We are a start-up that supplies machines to the emergency teams of chemical and power plants. After an accident the floor is covered with rubble, hoses and fallen pipes, and wheeled carriers get stuck. Our users need a six-legged walking robot that carries equipment in and out while people stay away.

It takes tool boxes and gas bottles of 190 mm diameter, which must not roll off. The operator needs a forward view and a small mount that measures the force on a tool. The robot works outdoors in rain and grit, in air of up to 40 °C; it is not hosed down or waded. Our chargers are for 48 V batteries. If power fails or someone presses stop, the robot must keep standing under its load, and a person must be able to let it down. Switched off, it has to stand by itself and roll across a workshop floor.

We will build three a year, and the first ones go straight to users. A damaged leg must be repairable from spares on site.

| Need | Target or limit |
|---|---|
| Payload, walking | 150 kg |
| Greatest load, short slow moves and standing | 300 kg |
| Speed on level ground, 150 kg aboard | 1.2 km/h |
| Foot lift in mid-step, slower if need be | at least 120 mm |
| Width over the feet, standing | at most 1.5 m |
| Height, standing, no load | at most 1.2 m |
| Mass, no load | at most 170 kg |
| Battery change | with the load left on |
| Parts and workshop hours | at most €120,000 a robot |

The designer's answer:

## What three feet must carry

The robot walks on two sets of three legs, so three feet always stand. With 150 kg of robot and 150 kg of load, a foot takes 300 × 9.81 / 3 = 981 N. When the body has moved 150 mm towards one foot, with 300 kg aboard, that foot takes about half of 450 kg, or 2.2 kN. The first case sizes the motors, the second the structure.

The feet stand on a radius of 636 mm. Another 100 mm would steady the robot, but make it 1,536 mm wide and lengthen every lever.

## A leg of three cylinders

A leg with a motor at each joint is the obvious choice. Its foot would stand 482 mm outside the hip, so the hip needs 981 × 0.482 = 473 N m: a 2.3 N m motor behind a reducer of over 200:1 that also survives every landing. Eighteen joint drives of that kind don't suit the price.

Each leg instead has three ball-screw cylinders: a main limb and two assistants hung higher and further out. The assistants' lever about the main hip is 172 mm. Together they push with 482 / 172 = 2.8 times the foot's load, and the main limb pulls with about twice that load, 1.9 kN. Motors, screws, heads and tubes are the same in all 18 limbs.

Three ball-jointed rods on one ankle would leave the ankle free to turn. The main rod is therefore fixed rigidly in the ankle block, and only the assistants end in ball joints. The price is bending in the main rod, an estimated 175 N m with 300 kg aboard. On a 22/17 mm tube of 42CrMo4 that is 175,000 / 673 = 260 MPa, of the 750 at which it yields quenched and tempered; fatigue at the clamp must be worked out.

## Force and speed from one motor

A 5 mm lead at 90% efficiency gives 1,131 N for each N m. The 2.3 N m motor yields 2.6 kN continuously and, at the drive's 40 A, 4.7 kN. Mid-step with 150 kg asks 1.9 kN. With 300 kg it asks 2.9 kN, and I estimate 3.7 kN at the worst point of a step. That is above the rating and below the peak, so such moves stay short.

At 3,000 rpm a limb moves 250 mm/s. At 1.2 km/h, straight out along a leg and at the end of a 300 mm step, the main limb needs 333 × 632 / 864 = 244 mm/s. A 10 mm lead would halve the force; a finer one would miss the speed.

A motor beside the tube would need a belt, two pulleys and another set of bearings, eighteen times. A frameless motor sits directly on the screw, in a head of 100 mm diameter. Drawn in, an assistant limb measures 600 mm from hip to ankle ball; every limb has 300 mm of stroke.

A spring-applied 6 N m brake shares the head. Ignoring friction, it holds 6 × 2,000π / 5 = 7.5 kN. The encoder is absolute within one turn only, so each limb finds its home switch after power-up.

## Keeping the cylinder straight

Three ground tie rods clamp the 70 mm aluminium tube between bearing housing and end cap, and keep the nut's carrier from turning. At peak torque that takes 4.2 / 0.0225 = 187 N across them. The bent main rod hangs on two 6 mm trunnions in a steel carrier, so its nut stays square to the screw. In every end cap the rod runs in a crowned bush that follows its slope.

## Hips that only rock

The hips have no motors. Each is a fork, a steel cross block and a second fork on the head, with two crossing axes. They rock by about 10° in a normal step, so dry PTFE-on-bronze bushes serve: 3,700 / (2 × 10 × 8) = 23 MPa, of the 60 they take rocking. Rolling bearings would need seals at 36 axes.

The forks sit on a plate sloping at 45°. The main limb then stands 6° from square to it and the assistants 17°. A rib and two cheeks carry the plate under the deck.

## Deck, battery and stand

The 10 mm deck measures 508 mm across flats. In aluminium it weighs 6 kg before its holes, in steel 17.5 kg; a steel frame would use up the mass limit.

The battery is 270 mm high. Standing on the deck it would lift the tray by 157 mm and the robot to 1,232 mm, over the limit; lying there, it would take the drives' place. It hangs in the core instead, where it also lowers the centre of gravity. Below it stands a base with four 300 kg castors. A castor's wheel touches the floor up to 51.5 mm outside its post, and with 300 kg on it bends the 10 mm base with 2,943 × 51.5 / 833 = 182 MPa. In 6061, which yields at 240, that would leave little in hand, so the base is 7075, which yields at 460. The joint under the post then gapes at one edge, but its tie bolt stays near 15 kN, of 33: 222 N m on 17.9 kN puts the force 12.4 mm off the post's middle, of 20. The limbs draw in and let the robot down on it for parking, rolling and homing. The castors hang 96 mm above the floor in the stance.

On top, two cradles 436 mm apart have hollows of 96 mm radius for the bottles, 58 mm deep, which keep them from rolling off up to a sideways lean of 66°. A depth camera and a force sensor with a tool plate complete the upper side. The camera is drawn 30° to the left; for the forward view it must be turned ahead.

## Feet, rain and grit

A foot turns on a sealed 18 mm ball joint. Three disc springs give 2 mm at landing, and a polyurethane pad grips the ground. Rubber-covered caps and a plug shut the heads' unused holes; three 5 mm drains on the low side let condensation out.

## Making three a year

That means 54 limbs and 18 hip frames. Casting patterns or dies don't pay at this number. The frame's plates are laser-cut 6061, finished by milling or in drilling jigs. Heads, housings and caps are turned from 6061, forks, ankle blocks and the stand's base milled from 7075. The cover is folded stainless sheet. Motors, brakes, ball screws, bearings, rod ends, drives and all electronic units except the encoder and distribution boards are bought.

## Power and cables

The 48 V, 20 Ah battery feeds 18 servo drives under the cover through an isolator, a contactor and a fused board. The buyer has yet to confirm that the chargers stop at the battery's 54.6 V. A converter supplies 24 V. One 11 mm hybrid cable loops from each head to the deck, with the limit switches' thin lead tied to it.

Stop opens a two-channel relay, and the brakes close. Two hold-to-run buttons release three legs each; a service socket feeds them if the battery is flat.

## Assembly and repair

Hip frames are built on the bench, placed on the deck by dowels and screwed on. Corner ties, pillars, core floor and stand follow, then the limbs, ankles, feet, electronics, cover and tray. The battery goes in last. A limb hangs on one headed pin with an E-clip, so it comes off without a press.

## Check against the brief

- **150 kg walking:** to be tested. Mid-step takes 1.9 of 2.6 kN, the worst point an estimated 2.4 kN; the windings' heat at 40 °C must be worked out.
- **300 kg:** to be tested. The estimated 3.7 kN exceeds the continuous rating, so that heat must also set how long a move lasts.
- **1.2 km/h:** to be tested. The standing legs need 244 of 250 mm/s, which leaves little in hand; a low battery may demand a faster winding.
- **Foot lift:** met, 140 mm in mid-step against 120, with the limbs still 22 mm or more out. Close in under the hip it is less.
- **Width:** met, 1,336 mm over the pads, of 1,500.
- **Height:** met, 1,075 mm at the cradles' tips, of 1,200.
- **Mass:** 150 kg by estimate, of 170, to be weighed.
- **Battery change:** met. After four hatch screws and a catch, it drops 308 mm and slides out between the posts, below the load.
- **Standing without power, letting down:** standing on level ground is met on brake torque, 7.5 against 3.7 kN; on a slope the side push must be added; letting down is to be tested.
- **Rolling:** met without a load; on an uneven floor two diagonal castors carry 75 kg each, of 300. With 300 kg aboard they carry 225 kg each, which would overload castors of 200 kg, and a power failure can strand the robot on rubble with that load. The castors and the stand therefore bear 300 kg at each castor: half of 470 kg, with the robot at its mass limit, and over a quarter more for a load off centre.
- **Rain, grit and 40 °C:** to be tested. I expect the heads to run about 40 K above the air. On a 40 °C day that is 80 °C on bare metal, which burns a hand within about a second. Each head therefore bears a hot-surface sign on its outer side, and a pair of heat-proof gloves, not in the parts list yet, must go with every robot, for whoever reaches in among the legs. Guards for the heads must be considered first.
- **Site repair:** met for a whole limb, by pin, clip, plugs and ankle joint. A bent hip frame, pinned into the core floor, still needs a method.
- **Cost:** not costed. One cylinder design, plain hip bushes, plate and bar stock, and bought drives serve it, but the parts list must be priced against €120,000.

Some weak spots stay open. Rubble higher than 96 mm under the middle means raising the body first. With both hip axes at 35° the cables bend too tightly, so the controller must keep out of that corner. The assistants' hips are close together, so a side push at the foot loads each assistant with 757 / (2 × 92) = 4.1 times as much; side steps under load are to be tested. At 1.3 kN, where a loaded sole slides, that is 5.3 kN, over the drives' peak, so the controller must limit it. Running time on 0.96 kWh is unproven; the buyer must say what is needed.

design.py (build123d, millimetres) builds the pieces and their assembly, and ends with product, the parts list, where each made piece names the folder of its shop programs. Its other words: bodies: what moves as one, the first standing still; joins: how the copies of a body hold; joints: a tree, each at 0 in the pose drawn; stops: copies that meet at the end of a range; loops: pins that close a linkage; couples: gears, screws, belts and cables; springs: their two ends; cables: drawn only; order: each copy with the way it comes from, and how far; show: about six seconds of the product at work; carries: the load of its use; yearly: how many are made in a year; spec: the ratings, loads, sizes and flows of such a product; drives: what moves each axis; tools: tool points with their payload; balances: it walks, flies, swims or balances. Part 1 of 4:

FILE: design.py
"""Six-legged walker. Each leg is a tripod of ball-screw cylinders: one main limb and two assistant limbs."""
import math

from build123d import *


# ---- Stance. In a leg's frame x points outward, y along the deck's edge.
LEGS, FIRST_LEG = 6, -90
MAIN_HIP_R, MAIN_HIP_Z, HIP_SLOPE = 154, 610, 45
HIP_RISE, HIP_HALF = 180, 96  # the assistant hips, up the slope from the main hip and to each side
FOOT_R, FOOT_BALL_Z = 636, 21
SHORTEST, STROKE, LEAD = 600, 300, 5  # stroke and lead
HIP_SWING, FOOT_TILT, FOOT_RAISED = 35, 35, 40

# ---- Deck, core and stand
DECK_Z, DECK_T, DECK_FLATS, DECK_CORNER = 806, 10, 508, 16
DECK_UNDER = DECK_Z - DECK_T
LIMB_CABLE_D, CABLE_HOLE_D, CABLE_HOLES = 11, 22, [(139, -80), (176, 76), (176, -76)]  # main, left and right limb, each across the leg from its socket; the holes pass the plugs
SWITCH_LEAD_D, SWITCH_LEAD_OFF = 3.5, 8  # it is tied along the limb's cable, so far from its centre
AIR_HOLE_D, AIR_HOLE_R = 28, 215  # the fan's air leaves by the six corners, which drain the cover too
DOCK_AT, DOCK_SIZE, DOCK_SCREWS, DOCK_UP, DOCK_DOWN, DOCK_PLUG = (-37, 0), (18, 30), 40, 12, 22, (12, 24, 20)  # the battery's socket and plug
FLOOR_Z, FLOOR_T, FLOOR_FLATS = 586, 10, 232
CORE_R, PILLAR_D, PILLAR_THREAD = 115, 24, 20
PILLAR_L = DECK_UNDER - FLOOR_Z
BATTERY_W, BATTERY_H, BATTERY_SCREWS = 140, 270, 110  # height and screws
HAND_HOLES, HAND_HOLE = [(35, 0), (-35, 0)], (24, 80, 20)  # two hands hold the battery from below
BATTERY_Z, FRAME_T, FRAME_HALF, FRAME_EAR = 505, 8, 88, 11
BATTERY_LEAD_IN, FRAME_LEAD_IN, GRIP, GRIP_Z = 5, 3, (22, 84, 30), 215
CATCH_AT, CATCH_SCREWS, BOLT_W, BOLT_H, BOLT_Z, BOLT_NOSE, BOLT_TRAVEL = (80, -54), 26, 8, 6, 3, 15, 6  # it holds the battery while the hatch's screws are out
HATCH_T, HATCH_W, HATCH_SCREWS = 5, 150, (160, 56)  # the hatch passes between the stand's posts
BASE_Z, BASE_T = 192, 10
POST_W, POST_L, POST_CORE = 40, BATTERY_Z - BASE_Z, 8.5  # 40 mm profile, slot 8
# Four tie bolts, drawn up to 15 kN, clamp base, posts, battery frame and spacers under the core, so that no thread is bent.
# The joints stay shut up to about 1.5 kN at a castor. A kerb's 16 J opens them, and stretches two bolts to 24 kN, of 33.
# With 300 kg at a castor a post's joint gapes at one edge: 17.9 kN then run 12.4 mm off the post's middle, of 20, and the bolt stays near 15 kN.
STUD_L, STUD_IN, STUD_SPACER_D, STUD_SPACER_L = 430, 16, 20, FLOOR_Z - FLOOR_T - BATTERY_Z - FRAME_T
CASTOR_X, CASTOR_Y, CASTOR_H, CASTOR_TRAIL, CASTOR_STEM, WHEEL_D, WHEEL_W = 117, 122, 86, 12, 12, 50, 26

# ---- Hip frame. On the slope x runs up from the main hip, and z is square to the plate.
PLATE_T, PLATE_UNDER = 10, 30
FORK_L, FORK_W, FORK_T, FORK_EAR_R, FORK_EAR_CORNER, EAR_T = 60, 44, 6, 10, 6, 10
FORK_SCREWS, PILOT_D, PILOT_H = (44, 32), 16, 3
FORK_FILLET = 3  # at the inner root of each ear: the cross pushes one ear outward at each step
PLATE_LOW, PLATE_HIGH, PLATE_HALF = -FORK_L / 2, HIP_RISE + FORK_L / 2, HIP_HALF + FORK_W / 2
HIP_POINTS = [(0, 0), (HIP_RISE, -HIP_HALF), (HIP_RISE, HIP_HALF)]
RIB_INNER, RIB_OUTER, RIB_ON_PLATE, RIB_ON_FLOOR, RIB_ON_DECK = 87, 226, (36, 86), 95, (100, 158, 215)
RIB_NECK, RIB_TOE, PLATE_SLOT, PILOT_DEPTH = 110, 115, 19, 3.3  # the rib's neck passes through a slot in the plate's low end
DOWEL_D, DOWEL_L, DOWEL_ON_PLATE, DOWEL_ON_DECK, DOWEL_SLOT = 6, 16, 61, (113, 180), 8  # they place each hip frame; the outer one stands in a slot
DOWEL_PRESS, DOWEL_SLIP, DOWEL_DEPTH = DOWEL_D - 0.02, DOWEL_D + 0.02, DOWEL_L / 2 + 1
FLOOR_PIN_R, FLOOR_PIN_D, FLOOR_PIN_L = 107, 6, 18  # driven in once the floor is screwed on: a coiled pin takes up the 0.1 by which its holes may miss
REBATE = 4  # the assistant limbs' thrust bears on this shoulder of the cheeks, and not on their screws
CHEEK_ON_PLATE, CHEEK_ON_DECK = (HIP_RISE - 9, HIP_RISE + 9), (233, 246)
TIE_R, TIE_H, TIE_SHELF = 275, 34, 6
M6_DEPTH, M5_DEPTH, M4_DEPTH = 22, 14, 11  # tapped holes
HEAD_EAR_R, HEAD_GAP = 12, 24
# The hips rock by some 10 degrees in the open air, so they run dry in PTFE on bronze: 23 MPa with 300 kg aboard, of the 60 that it takes rocking.
HIP_PIN_D, HIP_SEAT, HIP_BUSH_L, HIP_FLANGE_D, HIP_FLANGE_T, PRESS = 10, 12, 9, 18, 1, 0.04  # ISO 3547 flanged bushes in H7 seats
HIP_BUSH_BORE = HIP_PIN_D + 0.04  # the seats close the bushes, so each pair is sized in line with a 10.06 burnishing mandrel
CROSS_H, CROSS_LEAD_IN, END_PLAY = 20, 1, 0.3  # milling takes 0.1 of the play at most, and flanges come thinner, never thicker
CROSS_L, CROSS_W = (gap - 2 * HIP_FLANGE_T - END_PLAY for gap in (FORK_L - 2 * EAR_T, HEAD_GAP))
PIN_BORE, STUB_BORE = HIP_PIN_D + 0.02, HIP_PIN_D - 0.02
STUB_PIN, STUB_IN, LEAD_IN = 24, HIP_PIN_D / 2 + 0.1, 0.5  # the stub pins are pressed home against a setting pin in the cross bore
EARS_OUT, HIP_PIN_HEAD, HIP_PIN_PLAY, HIP_CLIP = HEAD_GAP / 2 + EAR_T, (14, 2), 0.2, (8, 16, 1)  # DIN 6799: groove, outside, thickness

# ---- Limb. Names that end in _S are distances down the limb from its hip, with the rod drawn in.
HEAD_D, HEAD_TOP_S, HEAD_RIM_S = 100, 36, 128
VENT_D, VENT_HIGH_S, VENT_LOW_S = 18, 62, 96
VENT_SEAT_R, VENT_BORE, VENT_LEAD_IN, VENT_LEAD_ANGLE = 45, 14, 1.2, 30  # a sealing cap's H8 seat: its shoulder, the hole behind it, and its mouth
VENT_CAP_L, VENT_CAP_PRESS = 4, 0.2
PORT_ANGLES, PORT_SEAT_R, PORT_SEAT_D, PORT_THREAD_L = (90, 180), 48.7, 21.5, 5  # two vents are tapped M18 x 1: for the socket of a main limb, and of an assistant
PORT_FLANGE_D, PORT_FLANGE_T = 21, 2.5  # of the socket, and of the blanking plug in the other port
PLUG_AXIS, PLUG_FROM, PLUG_L, PLUG_RING, PLUG_RING_L = 13.5, 12, 40, 16, 8  # the limb's plug: over the socket's seat, from its axis, and its ring of M16 x 0.75
DRAIN_D, HEAD_DRAIN_S, WELL_DRAIN_R, WELL_DRAIN_ANGLES = 5, 76, 39, (165, 195)  # on the limb's low side, over and under the stator
SIGN_W, SIGN_T, SIGN_S = 25, 0.3, 91  # the hot-surface sign, on the head's outer side between vents and screws
HEAD_SCREWS, HEAD_SCREW_S, HEAD_SCREW_R = 6, 115, 46
ENCODER_S, ENCODER_D, ENCODER_SCREW_R, BOARD_T, INSULATOR_T = 42, 50, 18, 1.6, 0.5
BOARD_S = ENCODER_S + INSULATOR_T
MAGNET_S, MAGNET_D, MAGNET_T, HOLDER_D, HOLDER_PIN_D, HOLDER_PIN_L = 46.5, 6, 2.5, 9.5, 6, 3  # 1.2 from the chip
BRAKE_S, BRAKE_D, BRAKE_L, BRAKE_SCREW_R = 52, 72, 18, 31
LEAD_WAY_D, LEAD_WAY_R, LEAD_WAY_S, LEAD_ROOM_D, LEAD_ROOM_S = 18, 32, 44, 88, (52.5, 74)  # ways behind and round the brake
STATOR_S, STATOR_D, STACK, END_TURNS, END_TURNS_D = 78, 85, 23, 6, 79
STATOR_PIN_S, STATOR_PIN_D, STATOR_PIN_L, STATOR_END_S = 88, 4, 10, STATOR_S + STACK
STATOR_RING_D, STATOR_RING_BORE, STATOR_RING_L, STATOR_RING_SLOT, STATOR_RELIEF = 87, 80.5, 4, (4, 1.5), 2  # M87 x 1
ROTOR_S, ROTOR_D, ROTOR_BORE, ROTOR_L = 77, 58, 52, 25
HUB_S, HUB_NECK, HUB_FOOT_S, SET_SCREW_S = 71, 22, 97, 74
SHAFT_TOP_S, SHAFT_D, KEY_W, KEY_S, KEY_L = 52, 10, 3, 56, 36
BOSS_S, BOSS_D, RING_THREAD, SPIGOT_S, SPIGOT_D = 99, 42, 35, 110, 88
BEARING_S, BEARING_BORE, BEARING_D, BEARING_W = 107, 12, 32, 10  # 7201
SHOULDER_S = BEARING_S + 2 * BEARING_W
BUFFER_S, BUFFER_D, BUFFER_BORE, BUFFER_T = 134, 34, 23, 5
SCREW_D, NUT_D, NUT_L, NUT_NOSE, NUT_NOSE_L = 16, 32.5, 30, 26, 12
NUT_S = BUFFER_S + BUFFER_T
CARRIER_S, CARRIER_D, CARRIER_L, BAND_W, BAND_ROOT = NUT_S + NUT_L, 63, 23, 9.7, 60.9
TUBE_S, TUBE_D, TUBE_BORE, TUBE_L, RIM_D, RIM_T = 142, 70, 66, 361, 72, 5
TUBE_FIT, BAND_T = TUBE_BORE - 0.08, 2.5
TRUNNION_D, TRUNNION_L, TRUNNION_AT, TRUNNION_IN, ROCK_GAP = 6, 20, 18, 8.7, 0.3  # two pins in the main carrier: how far under its top, and from the axis
STEM_D, STEM_AT, STEM_SEAT, STEM_WAY_D, STEM_MAGNET, MAGNET_SEAT = 6, (-23.5, 0), 4, 5, (12, 7, 3), 1  # the limit switches and the magnet that works them
SWITCH_S, SWITCH_SEAT_R, SWITCH_SEAT_D, SWITCH_THREAD, SWITCH_THREAD_L, SWITCH_WAY = 135, 35, 11.5, 8, 6, 14  # their socket, on the low side
TIES, TIE_ROD_R, TIE_ROD_D, TIE_ROD_S, TIE_ROD_STUD, CAP_STUD = 3, 22.5, 9.8, 147, 13, 20
TIE_PILOT_D, TIE_PILOT_L, TIE_SEAT = 8, 3, 4  # at both ends, in reamed seats
TIE_PILOT_PLAY, CAP_PILOT_PLAY = 0.02, 0.1  # the housing places the rods, and the tube centres the cap, so the pilots have room in the cap
TIE_ROD_FLATS, TIE_ROD_FLAT_L, TUBE_NIP = 8, 8, 0.3  # the rods end short of the cap, so that their nuts clamp the tube
GUIDE_D, GUIDE_BORE, GUIDE_L = 12, 10, 15  # the band centres the carrier; these bushes only keep it from turning
CAP_S, CAP_SPIGOT, COLLAR_D, COLLAR_L = TUBE_S + TUBE_L, 6, 32, 43
CLAMP_D, CLAMP_L, SLIT_W, LUG_W, LUG_OUT, CLAMP_SCREW_Y = 34, 11, 1, 12, 24, 20
CAP_TOP_S, CAP_END_S = CAP_S - CAP_SPIGOT, CAP_S + COLLAR_L
CAP_NUT_D, CAP_NUT_L, CAP_NUT_THREAD = 10, 17, 11  # the round nuts on the tie rods
TIE_ROD_L = CAP_TOP_S - TUBE_NIP - TIE_ROD_S
STEM_S, STEM_L = TIE_ROD_S - STEM_SEAT, CAP_TOP_S - TIE_ROD_S + 2 * STEM_SEAT - 1
BUSH_D, BUSH_LAND, BUSH_CROWN, BUSH_FLOAT, LINER_D, LINER_L = 28, 4, 0.25, 0.2, 25, 25
GLAND_D, GLAND_L, GLAND_WALL, GLAND_LIP, WIPER_D, WIPER_L = 30, 8, 1.5, 25.5, 28, 4
GLAND_S = CAP_END_S - GLAND_L
BUSH_S = GLAND_S - BUSH_FLOAT - LINER_L
ROD_S, ROD_D, ROD_BORE, ROD_SOCKET, ROD_PIN_D, ROD_PIN_UP = CARRIER_S + NUT_NOSE_L, 22, 17, 20, 5, 11
ANKLE_SOCKET, ANKLE_PLAIN, ROD_IN_ANKLE = 36, 20, 32  # the main rod is screwed in, turned to face its leg, and clamped
SLEEVE_D, SLEEVE_L, SLEEVE_TO_BALL = 26, 32, 52
SLEEVE_S = SHORTEST - SLEEVE_TO_BALL
MAIN_ROD_S = ROD_S + ROCK_GAP
ROD_L, MAIN_ROD_L = SLEEVE_S + ROD_SOCKET - ROD_S, SLEEVE_S + ROD_IN_ANKLE - MAIN_ROD_S
ROD_THREAD_L, ANKLE_THREAD_L = CARRIER_L - NUT_NOSE_L, ROD_IN_ANKLE - ANKLE_PLAIN + 1
TIP_S, TIP_D, TIP_L, TIP_CLIP = ROD_S + STROKE + 3, 8, 12, (6, 12, 0.7)

# ---- Ankle and foot. The ankle's origin is the foot's ball, and its z runs up the main limb.
ANKLE_BALL_X, ANKLE_BALL_Y, ANKLE_BALL_Z = 45, 30, 48
ANKLE_D, ANKLE_TOP, ANKLE_LOW, WEB_T, ANKLE_BOSS_D, ANKLE_BOSS_W, ANKLE_NECK_D = 30, 82, 41, 16, 20, 26, 13
WEB_FILLET = 5  # where the web meets the socket: each step bends this corner open
ANKLE_LUG_W, ANKLE_LUG_OUT, ANKLE_SLIT_END, ANKLE_SCREW_X, ANKLE_SCREW_Z = 18, 24, 9, 18, (61, 75)
EYE_D, EYE_W, EYE_BALL_D, EYE_BALL_W, ANKLE_PIN_D, ANKLE_PIN_L = 28, 10, 19, 20, 10, 102
# With 300 kg aboard a foot takes 2.2 kN, and its sole slides at 1.3 kN. That bends the stud's neck with 150 MPa, of 1000.
STUD_SHOULDER, STUD_NECK, STUD_COLLAR, STUD_SIZE, STUD_THREAD, FOOT_BALL_D, SOCKET_MOUTH = 26, 9, 16, 10, 15, 18, 19
PAD_D, PAD_H, SOLE_D, SOLE_T, DOME_D, DOME_TOP, DOME_MOUTH, DOME_THROAT = 64, 29, 58, 4, 58, 36, 44, 32  # the sole slides before it rolls over
SKIRT_D, SPRING_D, PLUG_THREAD, PLUG_T, SPRING_H, SOCKET_TOP, FOOT_GIVE = 48, 40, 42, 5, 7.5, 25, 2
SEAL_Z, SEAL_CORD, SEAL_GROOVE_D, SEAL_GROOVE_W, PLUG_RELIEF = 20, 1.5, 42.4, 2, 1.5

# ---- Cover, tray and what they carry
COVER_FLATS, COVER_H, COVER_T, COVER_BEND = 412, 96, 1.5, 2
LID_HALF, LID_SCREW_X, CORNER_FROM, CORNER_T = 204, 187, 178, 5  # the top slides out between the tray's posts
FAN_W, FAN_T, FAN_SCREWS, FAN_HOLE = 80, 28, 71.5, (90, 0, 47, 76)  # on the back
FILTER_W, FILTER_T, FILTER_FLANGE, LOUVRES, LOUVRE_PITCH = 86, 14, 3, 7, 9
LATCH_ANGLES, LATCH_SLOT, LATCH_SLOT_Z, LATCH_SCREWS = (-30, 30, 150, 210), (14, 5), 22, (216, 11)
BIG_THREAD, SMALL_THREAD, PANEL_NUT_H, PANEL_DEPTH = 22, 16, 5, 22  # of buttons and sockets
BIG_HOLE, SMALL_HOLE = BIG_THREAD + 0.5, SMALL_THREAD + 0.5
STOP_HOLE, RADIO_HOLE, GROMMET_HOLE = (90, -96, 70, BIG_HOLE), (90, 96, 70, SMALL_HOLE), (30, -88, 50, 14)  # face, along it, height, size
RESET_HOLE, CHARGE_HOLE, ISOLATOR_HOLE = (90, -96, 30, SMALL_HOLE), (150, -58, 72, BIG_HOLE), (150, -92, 32, 30.5)
*RELEASE_HOLES, SERVICE_HOLE = [(150, 96, 20 + 25 * k, SMALL_HOLE) for k in range(3)]
ISOLATOR_SCREWS, ISOLATOR_FLANGE, ISOLATOR_DEPTH = 42, 3, 14
TRAY_Z, TRAY_L, TRAY_W, BAR, END_BAR = 939, 456, 192, 20, 30
TRAY_POST_L, TRAY_POSTS = TRAY_Z - BAR - DECK_Z, (TRAY_L - BAR, TRAY_W - BAR)
CRADLE_H, CRADLE_T, CRADLE_FOOT, CRADLE_TIP, CRADLE_NOTCH = 136, 10, 148, 8, 58
TONGUE_W, CRADLE_SCREWS, RELIEF_D = 120, (-48, -16, 16, 48), 6.4  # each cradle's tongue is let into the tray's end
CRADLE_X = TRAY_L / 2 - CRADLE_T / 2
CLIP_X, BAR_SCREW_X, CLIP_Z, CLIP_THREAD = (4, 187), (-198, -183, -13, 155, 210), 930, 8  # clips, and spare screws for more, along the front bar
SENSOR_X, SENSOR_H, SENSOR_SCREWS, TOOL_W, TOOL_T, TOOL_STUDS, TOOL_SCREWS = 186, 34, 38, 40, 14, 26, 18
BRACKET_FROM, BRACKET_TO, BRACKET_W, BRACKET_T, BRACKET_SCREWS = 244, 384, 50, 5, (256, 15)
CAMERA_X, CAMERA_SCREWS, CAMERA_PAN, CAMERA_TILT, CAMERA_L = 344, 36, 30, 30, 250
# Units on the deck under the cover: x, y, length, width, height
DRIVE_R, DRIVE_PITCH, DRIVE_SIZE, UNIT_FOOT = 160, 38, (60, 36, 46), 8
DRIVE_SOCKETS = ("motor", "feedback", "48 V", "brake", "torque off", "bus")
SOCKETS = {"Computer": ("radio", "bus", "USB", "24 V"), "Safety relay": ("coil", "torque off", "brakes", "stops", "reset", "24 V"),
           "Converter": ("48 V", "brakes 1", "brakes 2", "release", "logic", "computer"), "Contactor": ("in", "coil", "mirror", "out"),
           "Shunt regulator": ("48 V",), "Inertial sensor": ("USB",)}
UNITS = {"Computer": (0, -82, 116, 44, 58), "Safety relay": (-54, -41.5, 76, 34, 56), "Converter": (54, -38, 76, 30, 50),
         "Contactor": (-78, 0, 40, 36, 48), "Shunt regulator": (62, 0, 70, 38, 50), "Inertial sensor": (-3, 0, 24, 24, 14)}
POWER_BOARD_AT, POWER_BOARD, POWER_BOARD_SCREWS, SPACER_H = (0, 64), (156, 80), (146, 70), 8
POWER_INLETS, POWER_OUTLETS = [(-12, -26), (12, -26)], [(20 * k - 60, 28) for k in range(LEGS + 1)]  # plus and minus; the legs and the shunt
POLE_PITCH = 7.2  # XT60
ENCODER_PLUG, THERMISTOR_PLUG = (-20, 3.5), (-20, -5.5)

CLEAR = {2.5: 2.9, 3: 3.4, 4: 4.5, 5: 5.5, 6: 6.6, 8: 9}
PITCH = {2.5: 0.45, 3: 0.5, 4: 0.7, 5: 0.8, 6: 1, 8: 1.25, 10: 1.5, 12: 1.75}
SUNK_HEAD = {5: 11.2, 6: 13.44, 8: 17.92}  # ISO 10642
UP = (Align.CENTER, Align.CENTER, Align.MIN)
DOWN = (Align.CENTER, Align.CENTER, Align.MAX)


# ---------------------------------------------------------------- sketches
def polar(radius, angle):
    return radius * math.cos(math.radians(angle)), radius * math.sin(math.radians(angle))


def on_slope(along, above):
    """Radius and height of a point of the hip frame."""
    c, s = polar(1, HIP_SLOPE)
    return MAIN_HIP_R + along * c - above * s, MAIN_HIP_Z + along * s + above * c


def outline(corners):
    """A face through corners (x, y) or (x, y, r): r > 0 rounds the corner, r < 0 chamfers it."""
    points = []
    for k, (x, y, *r) in enumerate(corners):
        here = Vector(x, y)
        if r and r[0] < 0:
            points += [here - (Vector(*corners[n % len(corners)][:2]) - here).normalized() * r[0] for n in (k - 1, k + 1)]
        else:
            points.append(here)
    face = Face(Wire.make_polygon(points))
    for x, y, *r in corners:
        if r and r[0] > 0:
            face = face.fillet_2d(r[0], [face.vertices().sort_by_distance((x, y, 0))[0]])
    return face if face.normal_at().Z > 0 else -face


def half_section(rows):
    """The half section of a turned piece, from rows (diameter, z) or (diameter, z, r)."""
    return Plane.XZ * outline([(d / 2, *rest) for d, *rest in rows])


def ring_rows(outer, bore, length, edge=0.0):
    """A plain ring that hangs from z = 0."""
    return [(bore, 0), (outer, 0, -edge), (outer, -length, -edge), (bore, -length)]


def both_sides(half):
    return half + [(x, -y, *r) for x, y, *r in reversed(half)]


def hexagon(flats, corner):
    return outline([(*polar(flats / math.sqrt(3), 60 * k), corner) for k in range(6)])


def grid(width, length):
    return [(x * width / 2, y * length / 2) for x, y in ((-1, -1), (1, -1), (1, 1), (-1, 1))]


def at_legs(points, first=FIRST_LEG):
    """Points of one leg's frame, repeated round the body."""
    return [tuple(Vector(x, y).rotate(Axis.Z, first + 360 / LEGS * k))[:2] for k in range(LEGS) for x, y in points]


def side(angle, radius, z):
    """A place on a cylinder, with its z pointing outward."""
    return Rot(0, 0, angle) * Pos(radius, 0, z) * Rot(0, 90, 0)


def revolved(rows):
    with BuildPart() as piece:
        revolve(half_section(rows), Axis.Z)
    return piece.part


# ---------------------------------------------------------------- hole patterns
PILLARS = [polar(CORE_R, 60 * k) for k in range(LEGS)]
STUDS = [p for p in PILLARS if abs(p[1]) > 1]
CHEEK_Y = PLATE_HALF + PLATE_T / 2
DECK_M5_SUNK = at_legs([(r, 0) for r in RIB_ON_DECK] + [(r, s * CHEEK_Y) for s in (-1, 1) for r in CHEEK_ON_DECK]) + at_legs([(TIE_R, 0)], 0)
DECK_DOWELS, FLOOR_PINS = at_legs([(DOWEL_ON_DECK[0], 0)]), at_legs([(FLOOR_PIN_R, 0)])
DOCK_FEET = [(DOCK_AT[0], DOCK_AT[1] + s * DOCK_SCREWS / 2) for s in (-1, 1)]
CATCH_FEET = [(CATCH_AT[0], CATCH_AT[1] + s * CATCH_SCREWS / 2) for s in (-1, 1)]
DRIVE_FEET = at_legs([(DRIVE_R + s * (DRIVE_SIZE[0] + UNIT_FOOT) / 2, n * DRIVE_PITCH) for n in (0, -1, 1) for s in (-1, 1)])
UNIT_FEET = [(x + s * (length + UNIT_FOOT) / 2, y) for x, y, length, *_ in UNITS.values() for s in (-1, 1)]
LATCH_FEET = [tuple(Vector(LATCH_SCREWS[0], s * LATCH_SCREWS[1]).rotate(Axis.Z, a))[:2] for a in LATCH_ANGLES for s in (-1, 1)]
SPACERS = [(POWER_BOARD_AT[0] + x, POWER_BOARD_AT[1] + y) for x, y in grid(*POWER_BOARD_SCREWS)]
DECK_M3 = DRIVE_FEET + UNIT_FEET + DOCK_FEET + LATCH_FEET + SPACERS
DECK_M5 = [(BRACKET_SCREWS[0], s * BRACKET_SCREWS[1]) for s in (-1, 1)]
PLATE_M5 = [(x + dx, y + dy) for x, y in HIP_POINTS for dx, dy in grid(*FORK_SCREWS)]
TIE_RODS = [polar(TIE_ROD_R, 360 / TIES * k) for k in range(TIES)]
BRAKE_SCREWS = [polar(BRAKE_SCREW_R, 120 * k) for k in range(3)]
ENCODER_SCREWS = [(0, s * ENCODER_SCREW_R) for s in (-1, 1)]
LID_SCREWS = [(s * LID_SCREW_X, 0) for s in (-1, 1)]
SENSOR_HOLES = [(SENSOR_X + s * SENSOR_SCREWS / 2, -TRAY_POSTS[1] / 2) for s in (-1, 1)]
CAMERA_HOLES = [(CAMERA_X + s * CAMERA_SCREWS / 2, 0) for s in (-1, 1)]
STUD_LEAN = math.degrees(math.atan2(FOOT_R - MAIN_HIP_R, MAIN_HIP_Z - FOOT_BALL_Z))  # the stud is plumb in the stance


# ---------------------------------------------------------------- deck, core and stand
def dowel_slots():
    with BuildSketch() as slots:
        with PolarLocations(DOWEL_ON_DECK[1], LEGS, FIRST_LEG):
            SlotOverall(DOWEL_SLOT, DOWEL_SLIP)
    return slots.sketch


def make_deck():
    slots = dowel_slots()
    with BuildPart() as deck:
        extrude(hexagon(DECK_FLATS, DECK_CORNER), -DECK_T)
        for points, diameter in ((at_legs(CABLE_HOLES), CABLE_HOLE_D), (at_legs([(AIR_HOLE_R, 0)], 0), AIR_HOLE_D), (DECK_DOWELS, DOWEL_SLIP),
                                 (DECK_M3, 3), (DECK_M5, 5), (grid(*TRAY_POSTS), CLEAR[6])):
            with Locations(*points):
                Hole(diameter / 2)
        with BuildSketch():
            with Locations(DOCK_AT):
                RectangleRounded(DOCK_SIZE[0] + 1, DOCK_SIZE[1] + 1, 3)
        extrude(amount=-DECK_T, mode=Mode.SUBTRACT)
        extrude(slots, -DECK_T, mode=Mode.SUBTRACT)
        for points, size in ((DECK_M5_SUNK, 5), (PILLARS, 8)):
            with Locations(*points):
                CounterSinkHole(CLEAR[size] / 2, SUNK_HEAD[size] / 2, counter_sink_angle=90)
    return deck.part


def make_core_floor():
    with BuildPart() as floor:
        extrude(hexagon(FLOOR_FLATS, 10), -FLOOR_T)
        with BuildSketch():
            RectangleRounded(BATTERY_W + 2, BATTERY_W + 2, 9)
            with Locations(*PILLARS):
                Circle(CLEAR[8] / 2)
            with Locations(*at_legs([(RIB_ON_FLOOR, 0)])):
                Circle(CLEAR[5] / 2)
            with Locations(*FLOOR_PINS):
                Circle(FLOOR_PIN_D / 2)
        extrude(amount=-FLOOR_T, mode=Mode.SUBTRACT)
    return floor.part


PILLAR = [(0, 0), (PILLAR_D, 0, -0.5), (PILLAR_D, -PILLAR_L, -0.5), (0, -PILLAR_L)]


def make_pillar():
    with BuildPart() as pillar:
        revolve(half_section(PILLAR), Axis.Z)
        with Locations(Pos(), Pos(0, 0, -PILLAR_L) * Rot(180, 0, 0)):
            Cylinder(4, PILLAR_THREAD, align=DOWN, mode=Mode.SUBTRACT)
    return pillar.part


STUD_SPACER = ring_rows(STUD_SPACER_D, POST_CORE, STUD_SPACER_L, 0.5)


def make_stud_spacer():
    return revolved(STUD_SPACER)


def make_battery_frame():
    x, y = STUDS[0]
    quarter = [(FRAME_HALF, BATTERY_W / 2 + 6, 10), (x + FRAME_EAR - 2, y + FRAME_EAR, 10), (x - FRAME_EAR, y + FRAME_EAR, 8), (x - 2 * FRAME_EAR, FRAME_HALF - 4, 8)]
    with BuildPart() as frame:
        extrude(outline(both_sides(quarter + [(-x, y, r) for x, y, r in reversed(quarter)])), FRAME_T)
        with BuildSketch():
            RectangleRounded(BATTERY_W + 2, BATTERY_W + 2, 9)
        extrude(amount=FRAME_T, mode=Mode.SUBTRACT)
        chamfer(frame.faces().sort_by(Axis.Z)[0].inner_wires()[0].edges(), FRAME_LEAD_IN)
        for points, diameter in ((STUDS, CLEAR[8]), (grid(*HATCH_SCREWS), 5), (CATCH_FEET, 3)):
            with Locations(*points):
                Hole(diameter / 2)
    return frame.part


HATCH_SUNK = [Pos(*p, -HATCH_T) * Rot(180, 0, 0) for p in grid(BATTERY_SCREWS, BATTERY_SCREWS)]


def make_battery_hatch():
    with BuildPart() as hatch:
        with BuildSketch():
            RectangleRounded(2 * FRAME_HALF, HATCH_W, 10)
            with Locations(*grid(*HATCH_SCREWS)):
                Circle(CLEAR[5] / 2, mode=Mode.SUBTRACT)
            with Locations(*HAND_HOLES):
                RectangleRounded(*HAND_HOLE[:2], 10, mode=Mode.SUBTRACT)
        extrude(amount=-HATCH_T)
        with Locations(*HATCH_SUNK):  # flush, so that it slides over the stand's base
            CounterSinkHole(CLEAR[6] / 2, SUNK_HEAD[6] / 2, counter_sink_angle=90)
    return hatch.part


def post_outline():
    half = POST_W / 2
    flank = [(half, -half, 3), (half, -4), (half - 4, -4), (half - 4, -9), (half - 7, -9), (7.5, -3.5)]
    flank += [(x, -y) for x, y in reversed(flank[1:])]
    return [(*tuple(Vector(x, y).rotate(Axis.Z, 90 * k))[:2], *r) for k in range(4) for x, y, *r in flank]


def make_stand_post():
    with BuildPart() as post:
        extrude(outline(post_outline()), POST_L)
        Hole(POST_CORE / 2)
    return post.part


def make_stand_base():
    ear, edge = 16, STUDS[0][1] + POST_W / 2 + 2
    quarter = [(84, 70, 20), (CASTOR_X + ear, CASTOR_Y - 8, 12), (CASTOR_X + ear, CASTOR_Y + ear, 12), (CASTOR_X - 10, CASTOR_Y + ear, 12), (88, edge, 20)]
    with BuildPart() as base:
        extrude(outline(both_sides(quarter + [(-x, y, r) for x, y, r in reversed(quarter)])), -BASE_T)
        for s in (-1, 1):  # windows between the diagonals
            extrude(outline([(-44, s * 104, 7), (44, s * 104, 7), (0, s * 22, 7)]), -BASE_T, mode=Mode.SUBTRACT)
            extrude(outline([(s * 66, -80, 7), (s * 66, 80, 7), (s * 16, 0, 7)]), -BASE_T, mode=Mode.SUBTRACT)
        with Locations(*STUDS):
            Hole(CLEAR[8] / 2)
        with Locations(*grid(2 * CASTOR_X, 2 * CASTOR_Y)):
            Hole(CASTOR_STEM / 2)
    return base.part


# ---------------------------------------------------------------- hip frame
CHEEK_HOLES = [Pos(x, s * (PLATE_HALF + REBATE), PLATE_T / 2) * Rot(-90 * s, 0, 0) for s in (-1, 1) for x in CHEEK_ON_PLATE]


def make_hip_plate():
    slot, edge = PLATE_T / 2 + 0.05, PLATE_HALF + REBATE
    half = [(PLATE_LOW + PLATE_SLOT, slot, 3.2), (PLATE_LOW, slot), (PLATE_LOW, 34, 4), (HIP_RISE - 35, edge, 10), (PLATE_HIGH, edge, 2)]
    with BuildPart() as plate:
        extrude(outline(both_sides(half)), PLATE_T)
        extrude(outline([(108, 0, 8), (178, -86, 8), (178, 86, 8)]), PLATE_T, mode=Mode.SUBTRACT)
        for s in (-1, 1):
            extrude(outline([(x, s * y, 8) for x, y in ((52, 16), (102, 16), (136, 58), (136, 96), (52, 56))]), PLATE_T, mode=Mode.SUBTRACT)
        for points, diameter in ((HIP_POINTS[1:], PILOT_D), (PLATE_M5, 5), ([(x, 0) for x in RIB_ON_PLATE], CLEAR[5]), ([(DOWEL_ON_PLATE, 0)], DOWEL_SLIP)):
            with Locations(*points):
                Hole(diameter / 2)
        Cylinder(PILOT_D / 2, PILOT_DEPTH, align=UP, mode=Mode.SUBTRACT)
        with Locations(Pos(0, 0, PILOT_DEPTH) * Rot(180, 0, 0)):  # under the main fork's pilot, one screw takes the limb's pull straight into the rib
            CounterSinkHole(CLEAR[6] / 2, SUNK_HEAD[6] / 2, PLATE_T, 90)
        with Locations(*CHEEK_HOLES):
            Cylinder(2.5, M5_DEPTH + REBATE, align=DOWN, mode=Mode.SUBTRACT)
    return plate.part


def flat(radius, height, *r):
    """Ribs and cheeks are drawn lying, with the main hip as their origin."""
    return radius - MAIN_HIP_R, height - MAIN_HIP_Z, *r


def edge_hole(point, angle):
    """A hole in the edge of a lying plate; angle is the way its mouth faces."""
    return Pos(*point) * side(angle, 0, 0)


PLATE_OVER = PLATE_UNDER + PLATE_T


def rib_holes(on_deck, on_floor, on_plate):
    return ([edge_hole(flat(r, DECK_UNDER), 90) for r in on_deck] + [edge_hole(flat(r, FLOOR_Z), -90) for r in on_floor]
            + [edge_hole(flat(*on_slope(x, PLATE_OVER)), HIP_SLOPE - 90) for x in on_plate])


RIB_HOLES, RIB_HIP_HOLES = rib_holes(RIB_ON_DECK, [RIB_ON_FLOOR], RIB_ON_PLATE), rib_holes([], [], [0])
RIB_DOWELS, RIB_PIN_HOLES = rib_holes(DOWEL_ON_DECK, [], [DOWEL_ON_PLATE]), rib_holes([], [FLOOR_PIN_R], [])
CHEEK_TOP_HOLES = [edge_hole(flat(r, DECK_UNDER), 90) for r in CHEEK_ON_DECK]
CHEEK_SUNK = [flat(*on_slope(x, PLATE_UNDER + PLATE_T / 2)) for x in CHEEK_ON_PLATE]


def make_rib():
    seat = on_slope(0, PLATE_OVER)
    neck = (RIB_NECK, seat[1] + (RIB_NECK - seat[0]) * math.tan(math.radians(HIP_SLOPE)), 18)
    edge = [(RIB_INNER, FLOOR_Z), (RIB_TOE, FLOOR_Z), (RIB_TOE, FLOOR_Z + 11), (RIB_NECK, FLOOR_Z + 18, 10), neck, on_slope(100, PLATE_OVER),
            (on_slope(100, PLATE_OVER)[0] - 6, 742, 30), (RIB_OUTER, DECK_UNDER - 24, 6), (RIB_OUTER, DECK_UNDER), (RIB_INNER, DECK_UNDER)]
    with BuildPart() as rib:
        extrude(outline([flat(*p) for p in edge]), PLATE_T / 2, both=True)
        extrude(outline([flat(*p, 8) for p in ((108, 668), (170, 730), (170, 774), (108, 774))]), PLATE_T / 2, both=True, mode=Mode.SUBTRACT)
        for places, diameter, depth in ((RIB_HOLES, 5, M5_DEPTH), (RIB_HIP_HOLES, 6, M6_DEPTH), (RIB_DOWELS, DOWEL_PRESS, DOWEL_DEPTH), (RIB_PIN_HOLES, FLOOR_PIN_D, DOWEL_DEPTH)):
            with Locations(*places):
                Cylinder(diameter / 2, depth, align=DOWN, mode=Mode.SUBTRACT)
    return rib.part


def make_cheek():
    """The rebate is on the face of +z, and the screws enter from the other."""
    nose = on_slope(PLATE_HIGH, PLATE_OVER)
    edge = [(RIB_OUTER, 748, 3), (*on_slope(HIP_RISE - 26, PLATE_UNDER - 2), 3), (*on_slope(PLATE_HIGH, PLATE_UNDER - 2), 3), (*nose, 3),
            (DECK_FLATS / 2 - 1, nose[1] - 5, 5.5), (DECK_FLATS / 2 - 1, DECK_UNDER), (RIB_OUTER, DECK_UNDER)]
    rebate = [on_slope(x, above) for x, above in ((HIP_RISE - 40, 0), (PLATE_HIGH + 5, 0), (PLATE_HIGH + 5, PLATE_OVER), (HIP_RISE - 40, PLATE_OVER))]
    with BuildPart() as cheek:
        extrude(outline([flat(*p) for p in edge]), PLATE_T / 2, both=True)
        extrude(Pos(0, 0, PLATE_T / 2) * outline([flat(*p) for p in rebate]), -REBATE, mode=Mode.SUBTRACT)
        with Locations(*CHEEK_TOP_HOLES):
            Cylinder(2.5, M5_DEPTH, align=DOWN, mode=Mode.SUBTRACT)
        with Locations(*[Pos(*p, -PLATE_T / 2) * Rot(180, 0, 0) for p in CHEEK_SUNK]):
            CounterSinkHole(CLEAR[5] / 2, SUNK_HEAD[5] / 2, PLATE_T, 90)
    return cheek.part


def make_left_cheek():
    with BuildPart() as cheek:
        add(make_cheek())
        mirror(about=Plane.XY, mode=Mode.REPLACE)
    return cheek.part


def tie_outline(start, end):
    """The wedge between the cheeks of two legs."""
    half = lambda x: ((TIE_R + x) / 2 - PLATE_HALF - PLATE_T) / math.cos(math.radians(30))
    return outline(both_sides([(start, half(start), 1), (end, half(end), 1)]))


def make_corner_tie():
    with BuildPart() as tie:
        extrude(tie_outline(-7, 7), -TIE_H)
        extrude(Pos(0, 0, -TIE_H) * tie_outline(-7, 22), TIE_SHELF)
        Cylinder(2.5, M5_DEPTH, align=DOWN, mode=Mode.SUBTRACT)
    return tie.part


def ear_faces(angle, gap):
    """The outer and the inner faces of two ears."""
    return [side(angle + turn, radius, 0) for radius in (gap / 2 + EAR_T, -gap / 2) for turn in (0, 180)]


FORK_FACES, HEAD_FACES = ear_faces(0, FORK_L - 2 * EAR_T), ear_faces(90, HEAD_GAP)


def make_hip_fork():
    root = PLATE_UNDER - FORK_T
    ear = Plane.YZ * outline([(FORK_EAR_R, root), (-FORK_EAR_R, root), (-FORK_EAR_R, -FORK_EAR_R, FORK_EAR_CORNER), (FORK_EAR_R, -FORK_EAR_R, FORK_EAR_CORNER)])
    with BuildPart() as fork:
        with BuildSketch(Plane.XY.offset(root)):
            RectangleRounded(FORK_L, FORK_W, 3)
            with Locations(*grid(*FORK_SCREWS)):
                Circle(CLEAR[5] / 2, mode=Mode.SUBTRACT)
        extrude(amount=FORK_T)
        for x in (FORK_L / 2 - EAR_T, -FORK_L / 2):
            extrude(Pos(x, 0, 0) * ear, EAR_T, dir=(1, 0, 0))
        fillet(fork.edges().filter_by(Axis.Y).sort_by_distance((0, 0, root))[:2], FORK_FILLET)
        with Locations(*FORK_FACES):
            CounterSinkHole(HIP_SEAT / 2, HIP_SEAT / 2 + LEAD_IN, EAR_T, 90)
        with Locations((0, 0, PLATE_UNDER)):
            Cylinder(PILOT_D / 2 - 0.03, PILOT_H, align=UP)
        chamfer(fork.edges().sort_by(Axis.Z)[-1], 0.5)
    return fork.part


def make_cross_block():
    with BuildPart() as block:
        with BuildSketch():
            RectangleRounded(CROSS_L, CROSS_W, 2)
        extrude(amount=CROSS_H / 2, both=True)
        chamfer(block.edges().filter_by(Plane.XY), CROSS_LEAD_IN)  # they lead it in between the flanges
        with Locations(side(90, CROSS_W / 2, 0), side(270, CROSS_W / 2, 0)):
            CounterSinkHole(PIN_BORE / 2, PIN_BORE / 2 + LEAD_IN, CROSS_W / 2, 90)
        with Locations(side(0, CROSS_L / 2, 0), side(180, CROSS_L / 2, 0)):
            CounterSinkHole(STUB_BORE / 2, STUB_BORE / 2 + LEAD_IN, CROSS_L / 2, 90)
    return block.part


# The hip pin slides in by hand, and an E-clip keeps it; the relief under its head is for the grinding wheel.
HIP_GROOVE = 2 * EARS_OUT + HIP_PIN_PLAY
HIP_GROOVE_END = HIP_GROOVE + HIP_CLIP[2] + 0.05

HIP_PIN = [(0, HIP_PIN_HEAD[1]), (*HIP_PIN_HEAD, -0.5), (HIP_PIN_HEAD[0], 0), (HIP_PIN_D - 0.4, 0), (HIP_PIN_D - 0.4, -1), (HIP_PIN_D, -1), (HIP_PIN_D, -HIP_GROOVE),
           (HIP_CLIP[0], -HIP_GROOVE), (HIP_CLIP[0], -HIP_GROOVE_END), (HIP_PIN_D, -HIP_GROOVE_END), (HIP_PIN_D, -HIP_GROOVE - 3.5, -0.7), (0, -HIP_GROOVE - 3.5)]


def make_hip_pin():
    return revolved(HIP_PIN)


# ---------------------------------------------------------------- limb
# The stator slides into its seat over a pin, and a threaded ring clamps it against the ledge, whatever the stack's length; it comes out again for brake and encoder.
# Drawn up to 50 N m, the ring presses with 2.9 kN, and friction alone holds 20 N m: five times the motor's peak.
RING_END_S, RELIEF_S = STATOR_END_S + STATOR_RING_L, STATOR_END_S - STATOR_RELIEF
HEAD = [(0, -HEAD_TOP_S), (HEAD_D, -HEAD_TOP_S, 3), (HEAD_D, -HEAD_RIM_S, -0.8), (SPIGOT_D, -HEAD_RIM_S, -0.6), (SPIGOT_D, -RING_END_S), (STATOR_RING_D, -RING_END_S),
        (STATOR_RING_D, -STATOR_END_S), (STATOR_RING_D + 0.4, -STATOR_END_S), (STATOR_RING_D + 0.4, -RELIEF_S), (STATOR_D, -RELIEF_S, -0.5), (STATOR_D, -STATOR_S),
        (STATOR_D - 2, -STATOR_S), (STATOR_D - 2, -LEAD_ROOM_S[1]), (LEAD_ROOM_D, -LEAD_ROOM_S[1]), (LEAD_ROOM_D, -LEAD_ROOM_S[0]), (STATOR_D - 2, -LEAD_ROOM_S[0]),
        (STATOR_D - 2, -BRAKE_S), (ENCODER_D + 2, -BRAKE_S, -0.5), (ENCODER_D + 2, -ENCODER_S), (0, -ENCODER_S)]
STATOR_PIN_HOLE, HEAD_DRAIN = side(180, HEAD_D / 2, -STATOR_PIN_S), side(180, HEAD_D / 2, -HEAD_DRAIN_S)
PORTS = [side(angle, PORT_SEAT_R, -VENT_HIGH_S) for angle in PORT_ANGLES]
# Caps shut the six plain vents against rain and grit, and a blanking plug the spare port. The head breathes through its drains, which face down.
VENTS = [(90 * k, VENT_HIGH_S) for k in range(4) if 90 * k not in PORT_ANGLES] + [(45 + 90 * k, VENT_LOW_S) for k in range(4)]
VENT_SEATS = [side(angle, VENT_SEAT_R, -s) for angle, s in VENTS]
VENT_DEPTH, VENT_MOUTH = HEAD_D / 2 - VENT_SEAT_R, VENT_D + 2 * VENT_LEAD_IN * math.tan(math.radians(VENT_LEAD_ANGLE))
HEAD_SCREW_SEATS = [side(360 / HEAD_SCREWS * k, HEAD_SCREW_R, -HEAD_SCREW_S) for k in range(HEAD_SCREWS)]
BRAKE_THREAD, ENCODER_THREAD = 8, 6


def make_head():
    with BuildPart() as head:
        revolve(half_section(HEAD), Axis.Z)
        with BuildSketch(Plane.XZ.offset(HEAD_GAP / 2), Plane.XZ.offset(-HEAD_GAP / 2 - EAR_T)):
            Circle(HEAD_EAR_R)
            Rectangle(2 * HEAD_EAR_R, HEAD_TOP_S, align=(Align.CENTER, Align.MAX))
        extrude(amount=EAR_T)
        with Locations(*HEAD_FACES):
            CounterSinkHole(HIP_SEAT / 2, HIP_SEAT / 2 + LEAD_IN, EAR_T, 90)
        with Locations(*VENT_SEATS):
            Cylinder(VENT_D / 2, VENT_DEPTH, align=UP, mode=Mode.SUBTRACT)
            Cylinder(VENT_BORE / 2, VENT_DEPTH, align=DOWN, mode=Mode.SUBTRACT)
            with Locations((0, 0, VENT_DEPTH)):
                Cone(VENT_D / 2, VENT_MOUTH / 2, VENT_LEAD_IN, align=DOWN, mode=Mode.SUBTRACT)
        with Locations(*PORTS):
            Cylinder(VENT_D / 2, 2 * PORT_THREAD_L, align=DOWN, mode=Mode.SUBTRACT)
            Cylinder(PORT_SEAT_D / 2, 2, align=UP, mode=Mode.SUBTRACT)
        with Locations(HEAD_DRAIN):
            Cylinder(DRAIN_D / 2, 12, align=DOWN, mode=Mode.SUBTRACT)
        with Locations(STATOR_PIN_HOLE):
            Cylinder(STATOR_PIN_D / 2 - 0.01, STATOR_PIN_L, align=DOWN, mode=Mode.SUBTRACT)
        with Locations(*HEAD_SCREW_SEATS):
            Cylinder(3.75, 5, align=UP, mode=Mode.SUBTRACT)
            Cylinder(CLEAR[4] / 2, 4, align=DOWN, mode=Mode.SUBTRACT)
        with Locations(*[(*p, -BRAKE_S) for p in BRAKE_SCREWS]):
            Cylinder(1.5, BRAKE_THREAD, align=UP, mode=Mode.SUBTRACT)
        with Locations(*[(*p, -ENCODER_S) for p in ENCODER_SCREWS]):
            Cylinder(1.25, ENCODER_THREAD, align=UP, mode=Mode.SUBTRACT)
        with Locations((-LEAD_WAY_R, 0, -BRAKE_S)):  # the leads of encoder and thermistor pass behind the brake here
            Cylinder(LEAD_WAY_D / 2, BRAKE_S - LEAD_WAY_S, align=UP, mode=Mode.SUBTRACT)
    return head.part


STATOR_RING = [(STATOR_RING_BORE, 0, -0.4), (STATOR_RING_D, 0, -0.7), (STATOR_RING_D, -STATOR_RING_L, -0.7), (STATOR_RING_BORE, -STATOR_RING_L)]


def make_stator_ring():
    width, depth = STATOR_RING_SLOT
    with BuildPart() as ring:
        revolve(half_section(STATOR_RING), Axis.Z)
        with Locations((0, 0, -STATOR_RING_L)):
            with PolarLocations(STATOR_RING_D / 2, 4):  # for a slotted socket
                Box(10, width, depth, align=UP, mode=Mode.SUBTRACT)
    return ring.part


def under(origin, rows):
    """Rows (diameter, distance down the limb) about a piece's own origin."""
    return [(d, origin - s, *r) for d, s, *r in rows]


# The skirt guides the head as the rotor's magnets reach the stator's iron.
HOUSING_SKIRT_S, HOUSING_SKIRT_BORE = RING_END_S + 0.5, SPIGOT_D - 4
WELL_DRAINS = [polar(WELL_DRAIN_R, angle) for angle in WELL_DRAIN_ANGLES]
SWITCH_SEAT = side(180, SWITCH_SEAT_R, HEAD_RIM_S - SWITCH_S)
HOUSING = under(HEAD_RIM_S, [
    (RING_THREAD, BOSS_S, -0.6), (BOSS_D, BOSS_S, -0.5), (BOSS_D, HOUSING_SKIRT_S), (SPIGOT_D - 0.06, HOUSING_SKIRT_S, -0.8), (SPIGOT_D - 0.06, HEAD_RIM_S),
    (HEAD_D - 6, HEAD_RIM_S), (HEAD_D - 6, HEAD_RIM_S + 1), (RIM_D, TUBE_S - RIM_T + 1), (RIM_D, TUBE_S), (TUBE_FIT, TUBE_S), (TUBE_FIT, TIE_ROD_S, -0.8),
    (BUFFER_D + 0.5, TIE_ROD_S, -0.5), (BUFFER_D + 0.5, BUFFER_S), (20, BUFFER_S), (20, SHOULDER_S + 1), (27, SHOULDER_S + 1), (27, SHOULDER_S),
    (BEARING_D, SHOULDER_S), (BEARING_D, BEARING_S + 0.5, -0.5), (RING_THREAD + 0.4, BEARING_S + 0.5), (RING_THREAD + 0.4, BEARING_S - 2), (RING_THREAD, BEARING_S - 2)])


def make_bearing_housing():
    with BuildPart() as housing:
        revolve(half_section(HOUSING), Axis.Z)
        with BuildSketch(Plane.XY.offset(HEAD_RIM_S - SPIGOT_S)):  # room for the windings
            Circle(HOUSING_SKIRT_BORE / 2)
            Circle(BOSS_D / 2, mode=Mode.SUBTRACT)
        extrude(amount=SPIGOT_S - BOSS_S, mode=Mode.SUBTRACT)
        with Locations(*[side(360 / HEAD_SCREWS * k, SPIGOT_D / 2, HEAD_RIM_S - HEAD_SCREW_S) for k in range(HEAD_SCREWS)]):
            Cylinder(2, M4_DEPTH, align=DOWN, mode=Mode.SUBTRACT)
        with Locations(*[(*p, HEAD_RIM_S - TIE_ROD_S) for p in TIE_RODS]):
            Cylinder(3, TIE_ROD_STUD + 4, align=UP, mode=Mode.SUBTRACT)
            Cylinder(TIE_PILOT_D / 2, TIE_SEAT, align=UP, mode=Mode.SUBTRACT)
        with Locations(*WELL_DRAINS):
            Hole(DRAIN_D / 2)
        with Locations((*STEM_AT, HEAD_RIM_S - TIE_ROD_S)):  # the stem's seat, and its wires' way to the socket
            Cylinder(STEM_D / 2 + 0.05, STEM_SEAT, align=UP, mode=Mode.SUBTRACT)
            Cylinder(STEM_WAY_D / 2, TIE_ROD_S - SWITCH_S, align=UP, mode=Mode.SUBTRACT)
        with Locations(SWITCH_SEAT):
            Cylinder(SWITCH_SEAT_D / 2, HEAD_D / 2 - SWITCH_SEAT_R, align=UP, mode=Mode.SUBTRACT)
            Cylinder(SWITCH_THREAD / 2, SWITCH_THREAD_L + 2, align=DOWN, mode=Mode.SUBTRACT)
            Cylinder((SWITCH_THREAD - 1) / 2, SWITCH_WAY, align=DOWN, mode=Mode.SUBTRACT)
    return housing.part


RING_L, RING_PINS = BEARING_S - BOSS_S, [(s * 14.8, 0) for s in (-1, 1)]
BEARING_RING = [(24, 0, -0.3), (RING_THREAD, 0, -0.7), (RING_THREAD, -5.5), (BEARING_D - 0.5, -5.5), (BEARING_D - 0.5, -RING_L), (24, -RING_L, -0.5)]


def make_bearing_ring():
    with BuildPart() as ring:
        revolve(half_section(BEARING_RING), Axis.Z)
        with Locations(*RING_PINS):  # for a pin spanner
            Cylinder(1.25, 3, align=DOWN, mode=Mode.SUBTRACT)
    return ring.part


ROTOR_END_S = ROTOR_S + ROTOR_L
ROTOR_HUB = under(HUB_S, [
    (SHAFT_D, HUB_S, -0.3), (HUB_NECK, HUB_S, -0.5), (HUB_NECK, ROTOR_S), (ROTOR_BORE - 0.06, ROTOR_S, -0.6), (ROTOR_BORE - 0.06, ROTOR_END_S),
    (ROTOR_BORE + 3, ROTOR_END_S), (ROTOR_BORE + 3, ROTOR_END_S + 1.5), (BOSS_D + 4, ROTOR_END_S + 1.5), (BOSS_D + 4, HUB_FOOT_S), (SHAFT_D, HUB_FOOT_S, -0.3)])
KEYWAY_TO = SHAFT_D / 2 + 1.4  # DIN 6885


def make_rotor_hub():
    with BuildPart() as hub:
        revolve(half_section(ROTOR_HUB), Axis.Z)
        Box(KEYWAY_TO, KEY_W, HUB_FOOT_S - HUB_S, align=(Align.MIN, Align.CENTER, Align.MAX), mode=Mode.SUBTRACT)
        with Locations(side(180, 0, HUB_S - SET_SCREW_S)):
            Cylinder(1.5, HUB_NECK / 2, align=UP, mode=Mode.SUBTRACT)
    return hub.part


def make_encoder_board():
    with BuildPart() as board:
        Cylinder(ENCODER_D / 2, BOARD_T, align=UP)
        with Locations(*ENCODER_SCREWS):
            Hole(1.35)
    return board.part


def make_encoder_insulator():
    with BuildPart() as insulator:
        Cylinder(ENCODER_D / 2, INSULATOR_T, align=UP)
        with Locations(*ENCODER_SCREWS):
            Hole(CLEAR[2.5] / 2)
    return insulator.part


# Aluminium keeps the encoder's magnet 3 mm from the steel of the screw, which would short its field.
MAGNET_HOLDER = under(MAGNET_S, [
    (0, MAGNET_S + MAGNET_T), (MAGNET_D + 0.1, MAGNET_S + MAGNET_T), (MAGNET_D + 0.1, MAGNET_S), (HOLDER_D, MAGNET_S, -0.5), (HOLDER_D, SHAFT_TOP_S),
    (HOLDER_PIN_D - 0.05, SHAFT_TOP_S), (HOLDER_PIN_D - 0.05, SHAFT_TOP_S + HOLDER_PIN_L, -0.3), (0, SHAFT_TOP_S + HOLDER_PIN_L)])


def make_magnet_holder():
    return revolved(MAGNET_HOLDER)


TUBE = [(TUBE_BORE, 0, -0.4), (TUBE_D, 0), (TUBE_D, -TUBE_L), (TUBE_BORE, -TUBE_L, -0.4)]


def make_tube():
    return revolved(TUBE)


def stud_rows(length, play):
    """One end of a tie rod, from its tip to its shoulder: M6, the thread's relief, and the pilot."""
    pilot = TIE_PILOT_D - play
    return [(0, length), (6, length, -0.7), (6, TIE_PILOT_L + 2), (4.6, TIE_PILOT_L + 2), (4.6, TIE_PILOT_L), (pilot, TIE_PILOT_L, -0.4), (pilot, 0), (TIE_ROD_D, 0, -0.3)]


TIE_ROD = stud_rows(TIE_ROD_STUD, TIE_PILOT_PLAY) + [(d, -TIE_ROD_L - z, *r) for d, z, *r in reversed(stud_rows(CAP_STUD, CAP_PILOT_PLAY))]


def make_tie_rod():
    with BuildPart() as rod:
        revolve(half_section(TIE_ROD), Axis.Z)
        with Locations((0, 0, -TIE_ROD_L)):
            with GridLocations(TIE_ROD_FLATS + 2, 0, 2, 1):  # spanner flats
                Box(2, TIE_ROD_D, TIE_ROD_FLAT_L, align=UP, mode=Mode.SUBTRACT)
    return rod.part


def carrier_rows(band_at, rod_bore):
    return [(NUT_NOSE, 0, -0.9), (CARRIER_D, 0, -0.5), (CARRIER_D, 0.1 - band_at), (BAND_ROOT, 0.1 - band_at), (BAND_ROOT, -band_at - BAND_W - 0.1),
            (CARRIER_D, -band_at - BAND_W - 0.1), (CARRIER_D, -CARRIER_L, -0.5), (rod_bore, -CARRIER_L, -0.6), (rod_bore, -NUT_NOSE_L - 0.5),
            (NUT_NOSE + 0.4, -NUT_NOSE_L - 0.5), (NUT_NOSE + 0.4, 2.5 - NUT_NOSE_L), (NUT_NOSE, 2.5 - NUT_NOSE_L)]


# An assistant's rod is screwed into its carrier. The main rod is bent by the ankle, with 115 N m at the rated load and 175 at 300 kg, so it hangs on
# two trunnions inside the band: it rocks on them by 3 to 5 mrad, and the nut stays square to its screw. A trunnion takes 2.4 kN at most, of 10.
BAND_AT, MAIN_BAND_AT = (CARRIER_L - BAND_W) / 2, CARRIER_L - BAND_W - 1.6
CARRIER, MAIN_CARRIER = carrier_rows(BAND_AT, ROD_D), carrier_rows(MAIN_BAND_AT, ROD_D + 0.1)
TRUNNION_PRESS, TRUNNION_SLIP, TRUNNION_IN_ROD = TRUNNION_D - 0.02, TRUNNION_D + 0.02, CARRIER_S + TRUNNION_AT - MAIN_ROD_S


def make_carrier(rows=CARRIER):
    with BuildPart() as carrier:
        revolve(half_section(rows), Axis.Z)
        with Locations(*TIE_RODS):
            Hole(GUIDE_D / 2)
        with Locations(STEM_AT):
            CounterBoreHole(STEM_MAGNET[1] / 2, STEM_MAGNET[0] / 2 + 0.05, MAGNET_SEAT)
    return carrier.part


def make_main_carrier():
    with BuildPart() as carrier:
        add(make_carrier(MAIN_CARRIER))
        with Locations(side(90, 0, -TRUNNION_AT)):
            Hole(TRUNNION_PRESS / 2)
    return carrier.part


def rod_rows(length):
    return [(ROD_BORE, 0, -0.5), (ROD_D, 0, -0.7), (ROD_D, -length, -0.7), (ROD_BORE, -length)]


def make_rod():
    with BuildPart() as rod:
        revolve(half_section(rod_rows(ROD_L)), Axis.Z)
        with Locations(side(0, 0, ROD_PIN_UP - ROD_L)):
            Hole(ROD_PIN_D / 2)
    return rod.part


def make_main_rod():
    with BuildPart() as rod:
        revolve(half_section(rod_rows(MAIN_ROD_L)), Axis.Z)
        with Locations(side(90, 0, -TRUNNION_IN_ROD)):
            Hole(TRUNNION_SLIP / 2)
    return rod.part


TIP_GUIDE = [(TIP_D, 0, -0.4), *ring_rows(ROD_BORE - 0.3, TIP_D, TIP_L, 0.8)[1:]]


def make_tip_guide():
    return revolved(TIP_GUIDE)


CLAMP_Z, ROD_WAY, BUSH_SHOULDER = CLAMP_L - COLLAR_L, ROD_D + 1.2, CAP_S - BUSH_S + BUSH_FLOAT
END_CAP = [(ROD_WAY, CAP_SPIGOT, -0.5), (TUBE_FIT, CAP_SPIGOT, -0.8), (TUBE_FIT, 0), (RIM_D, 0), (RIM_D, -RIM_T, -1), (COLLAR_D, -RIM_T), (COLLAR_D, CLAMP_Z), (CLAMP_D, CLAMP_Z),
           (CLAMP_D, -COLLAR_L), (GLAND_D, -COLLAR_L, -0.3), (GLAND_D, GLAND_L - COLLAR_L), (BUSH_D, GLAND_L - COLLAR_L, -0.3), (BUSH_D, BUSH_SHOULDER), (ROD_WAY, BUSH_SHOULDER)]


def clamp_plan():
    """The slit collar with the lug that draws it shut."""
    with BuildSketch() as plan:
        Circle(CLAMP_D / 2)
        Rectangle(LUG_W, LUG_OUT, align=(Align.CENTER, Align.MIN))
        fillet([v for v in plan.vertices() if abs(abs(v.X) - LUG_W / 2) < 0.01 and v.Y < CLAMP_D / 2], 3.2)
    return plan.face()
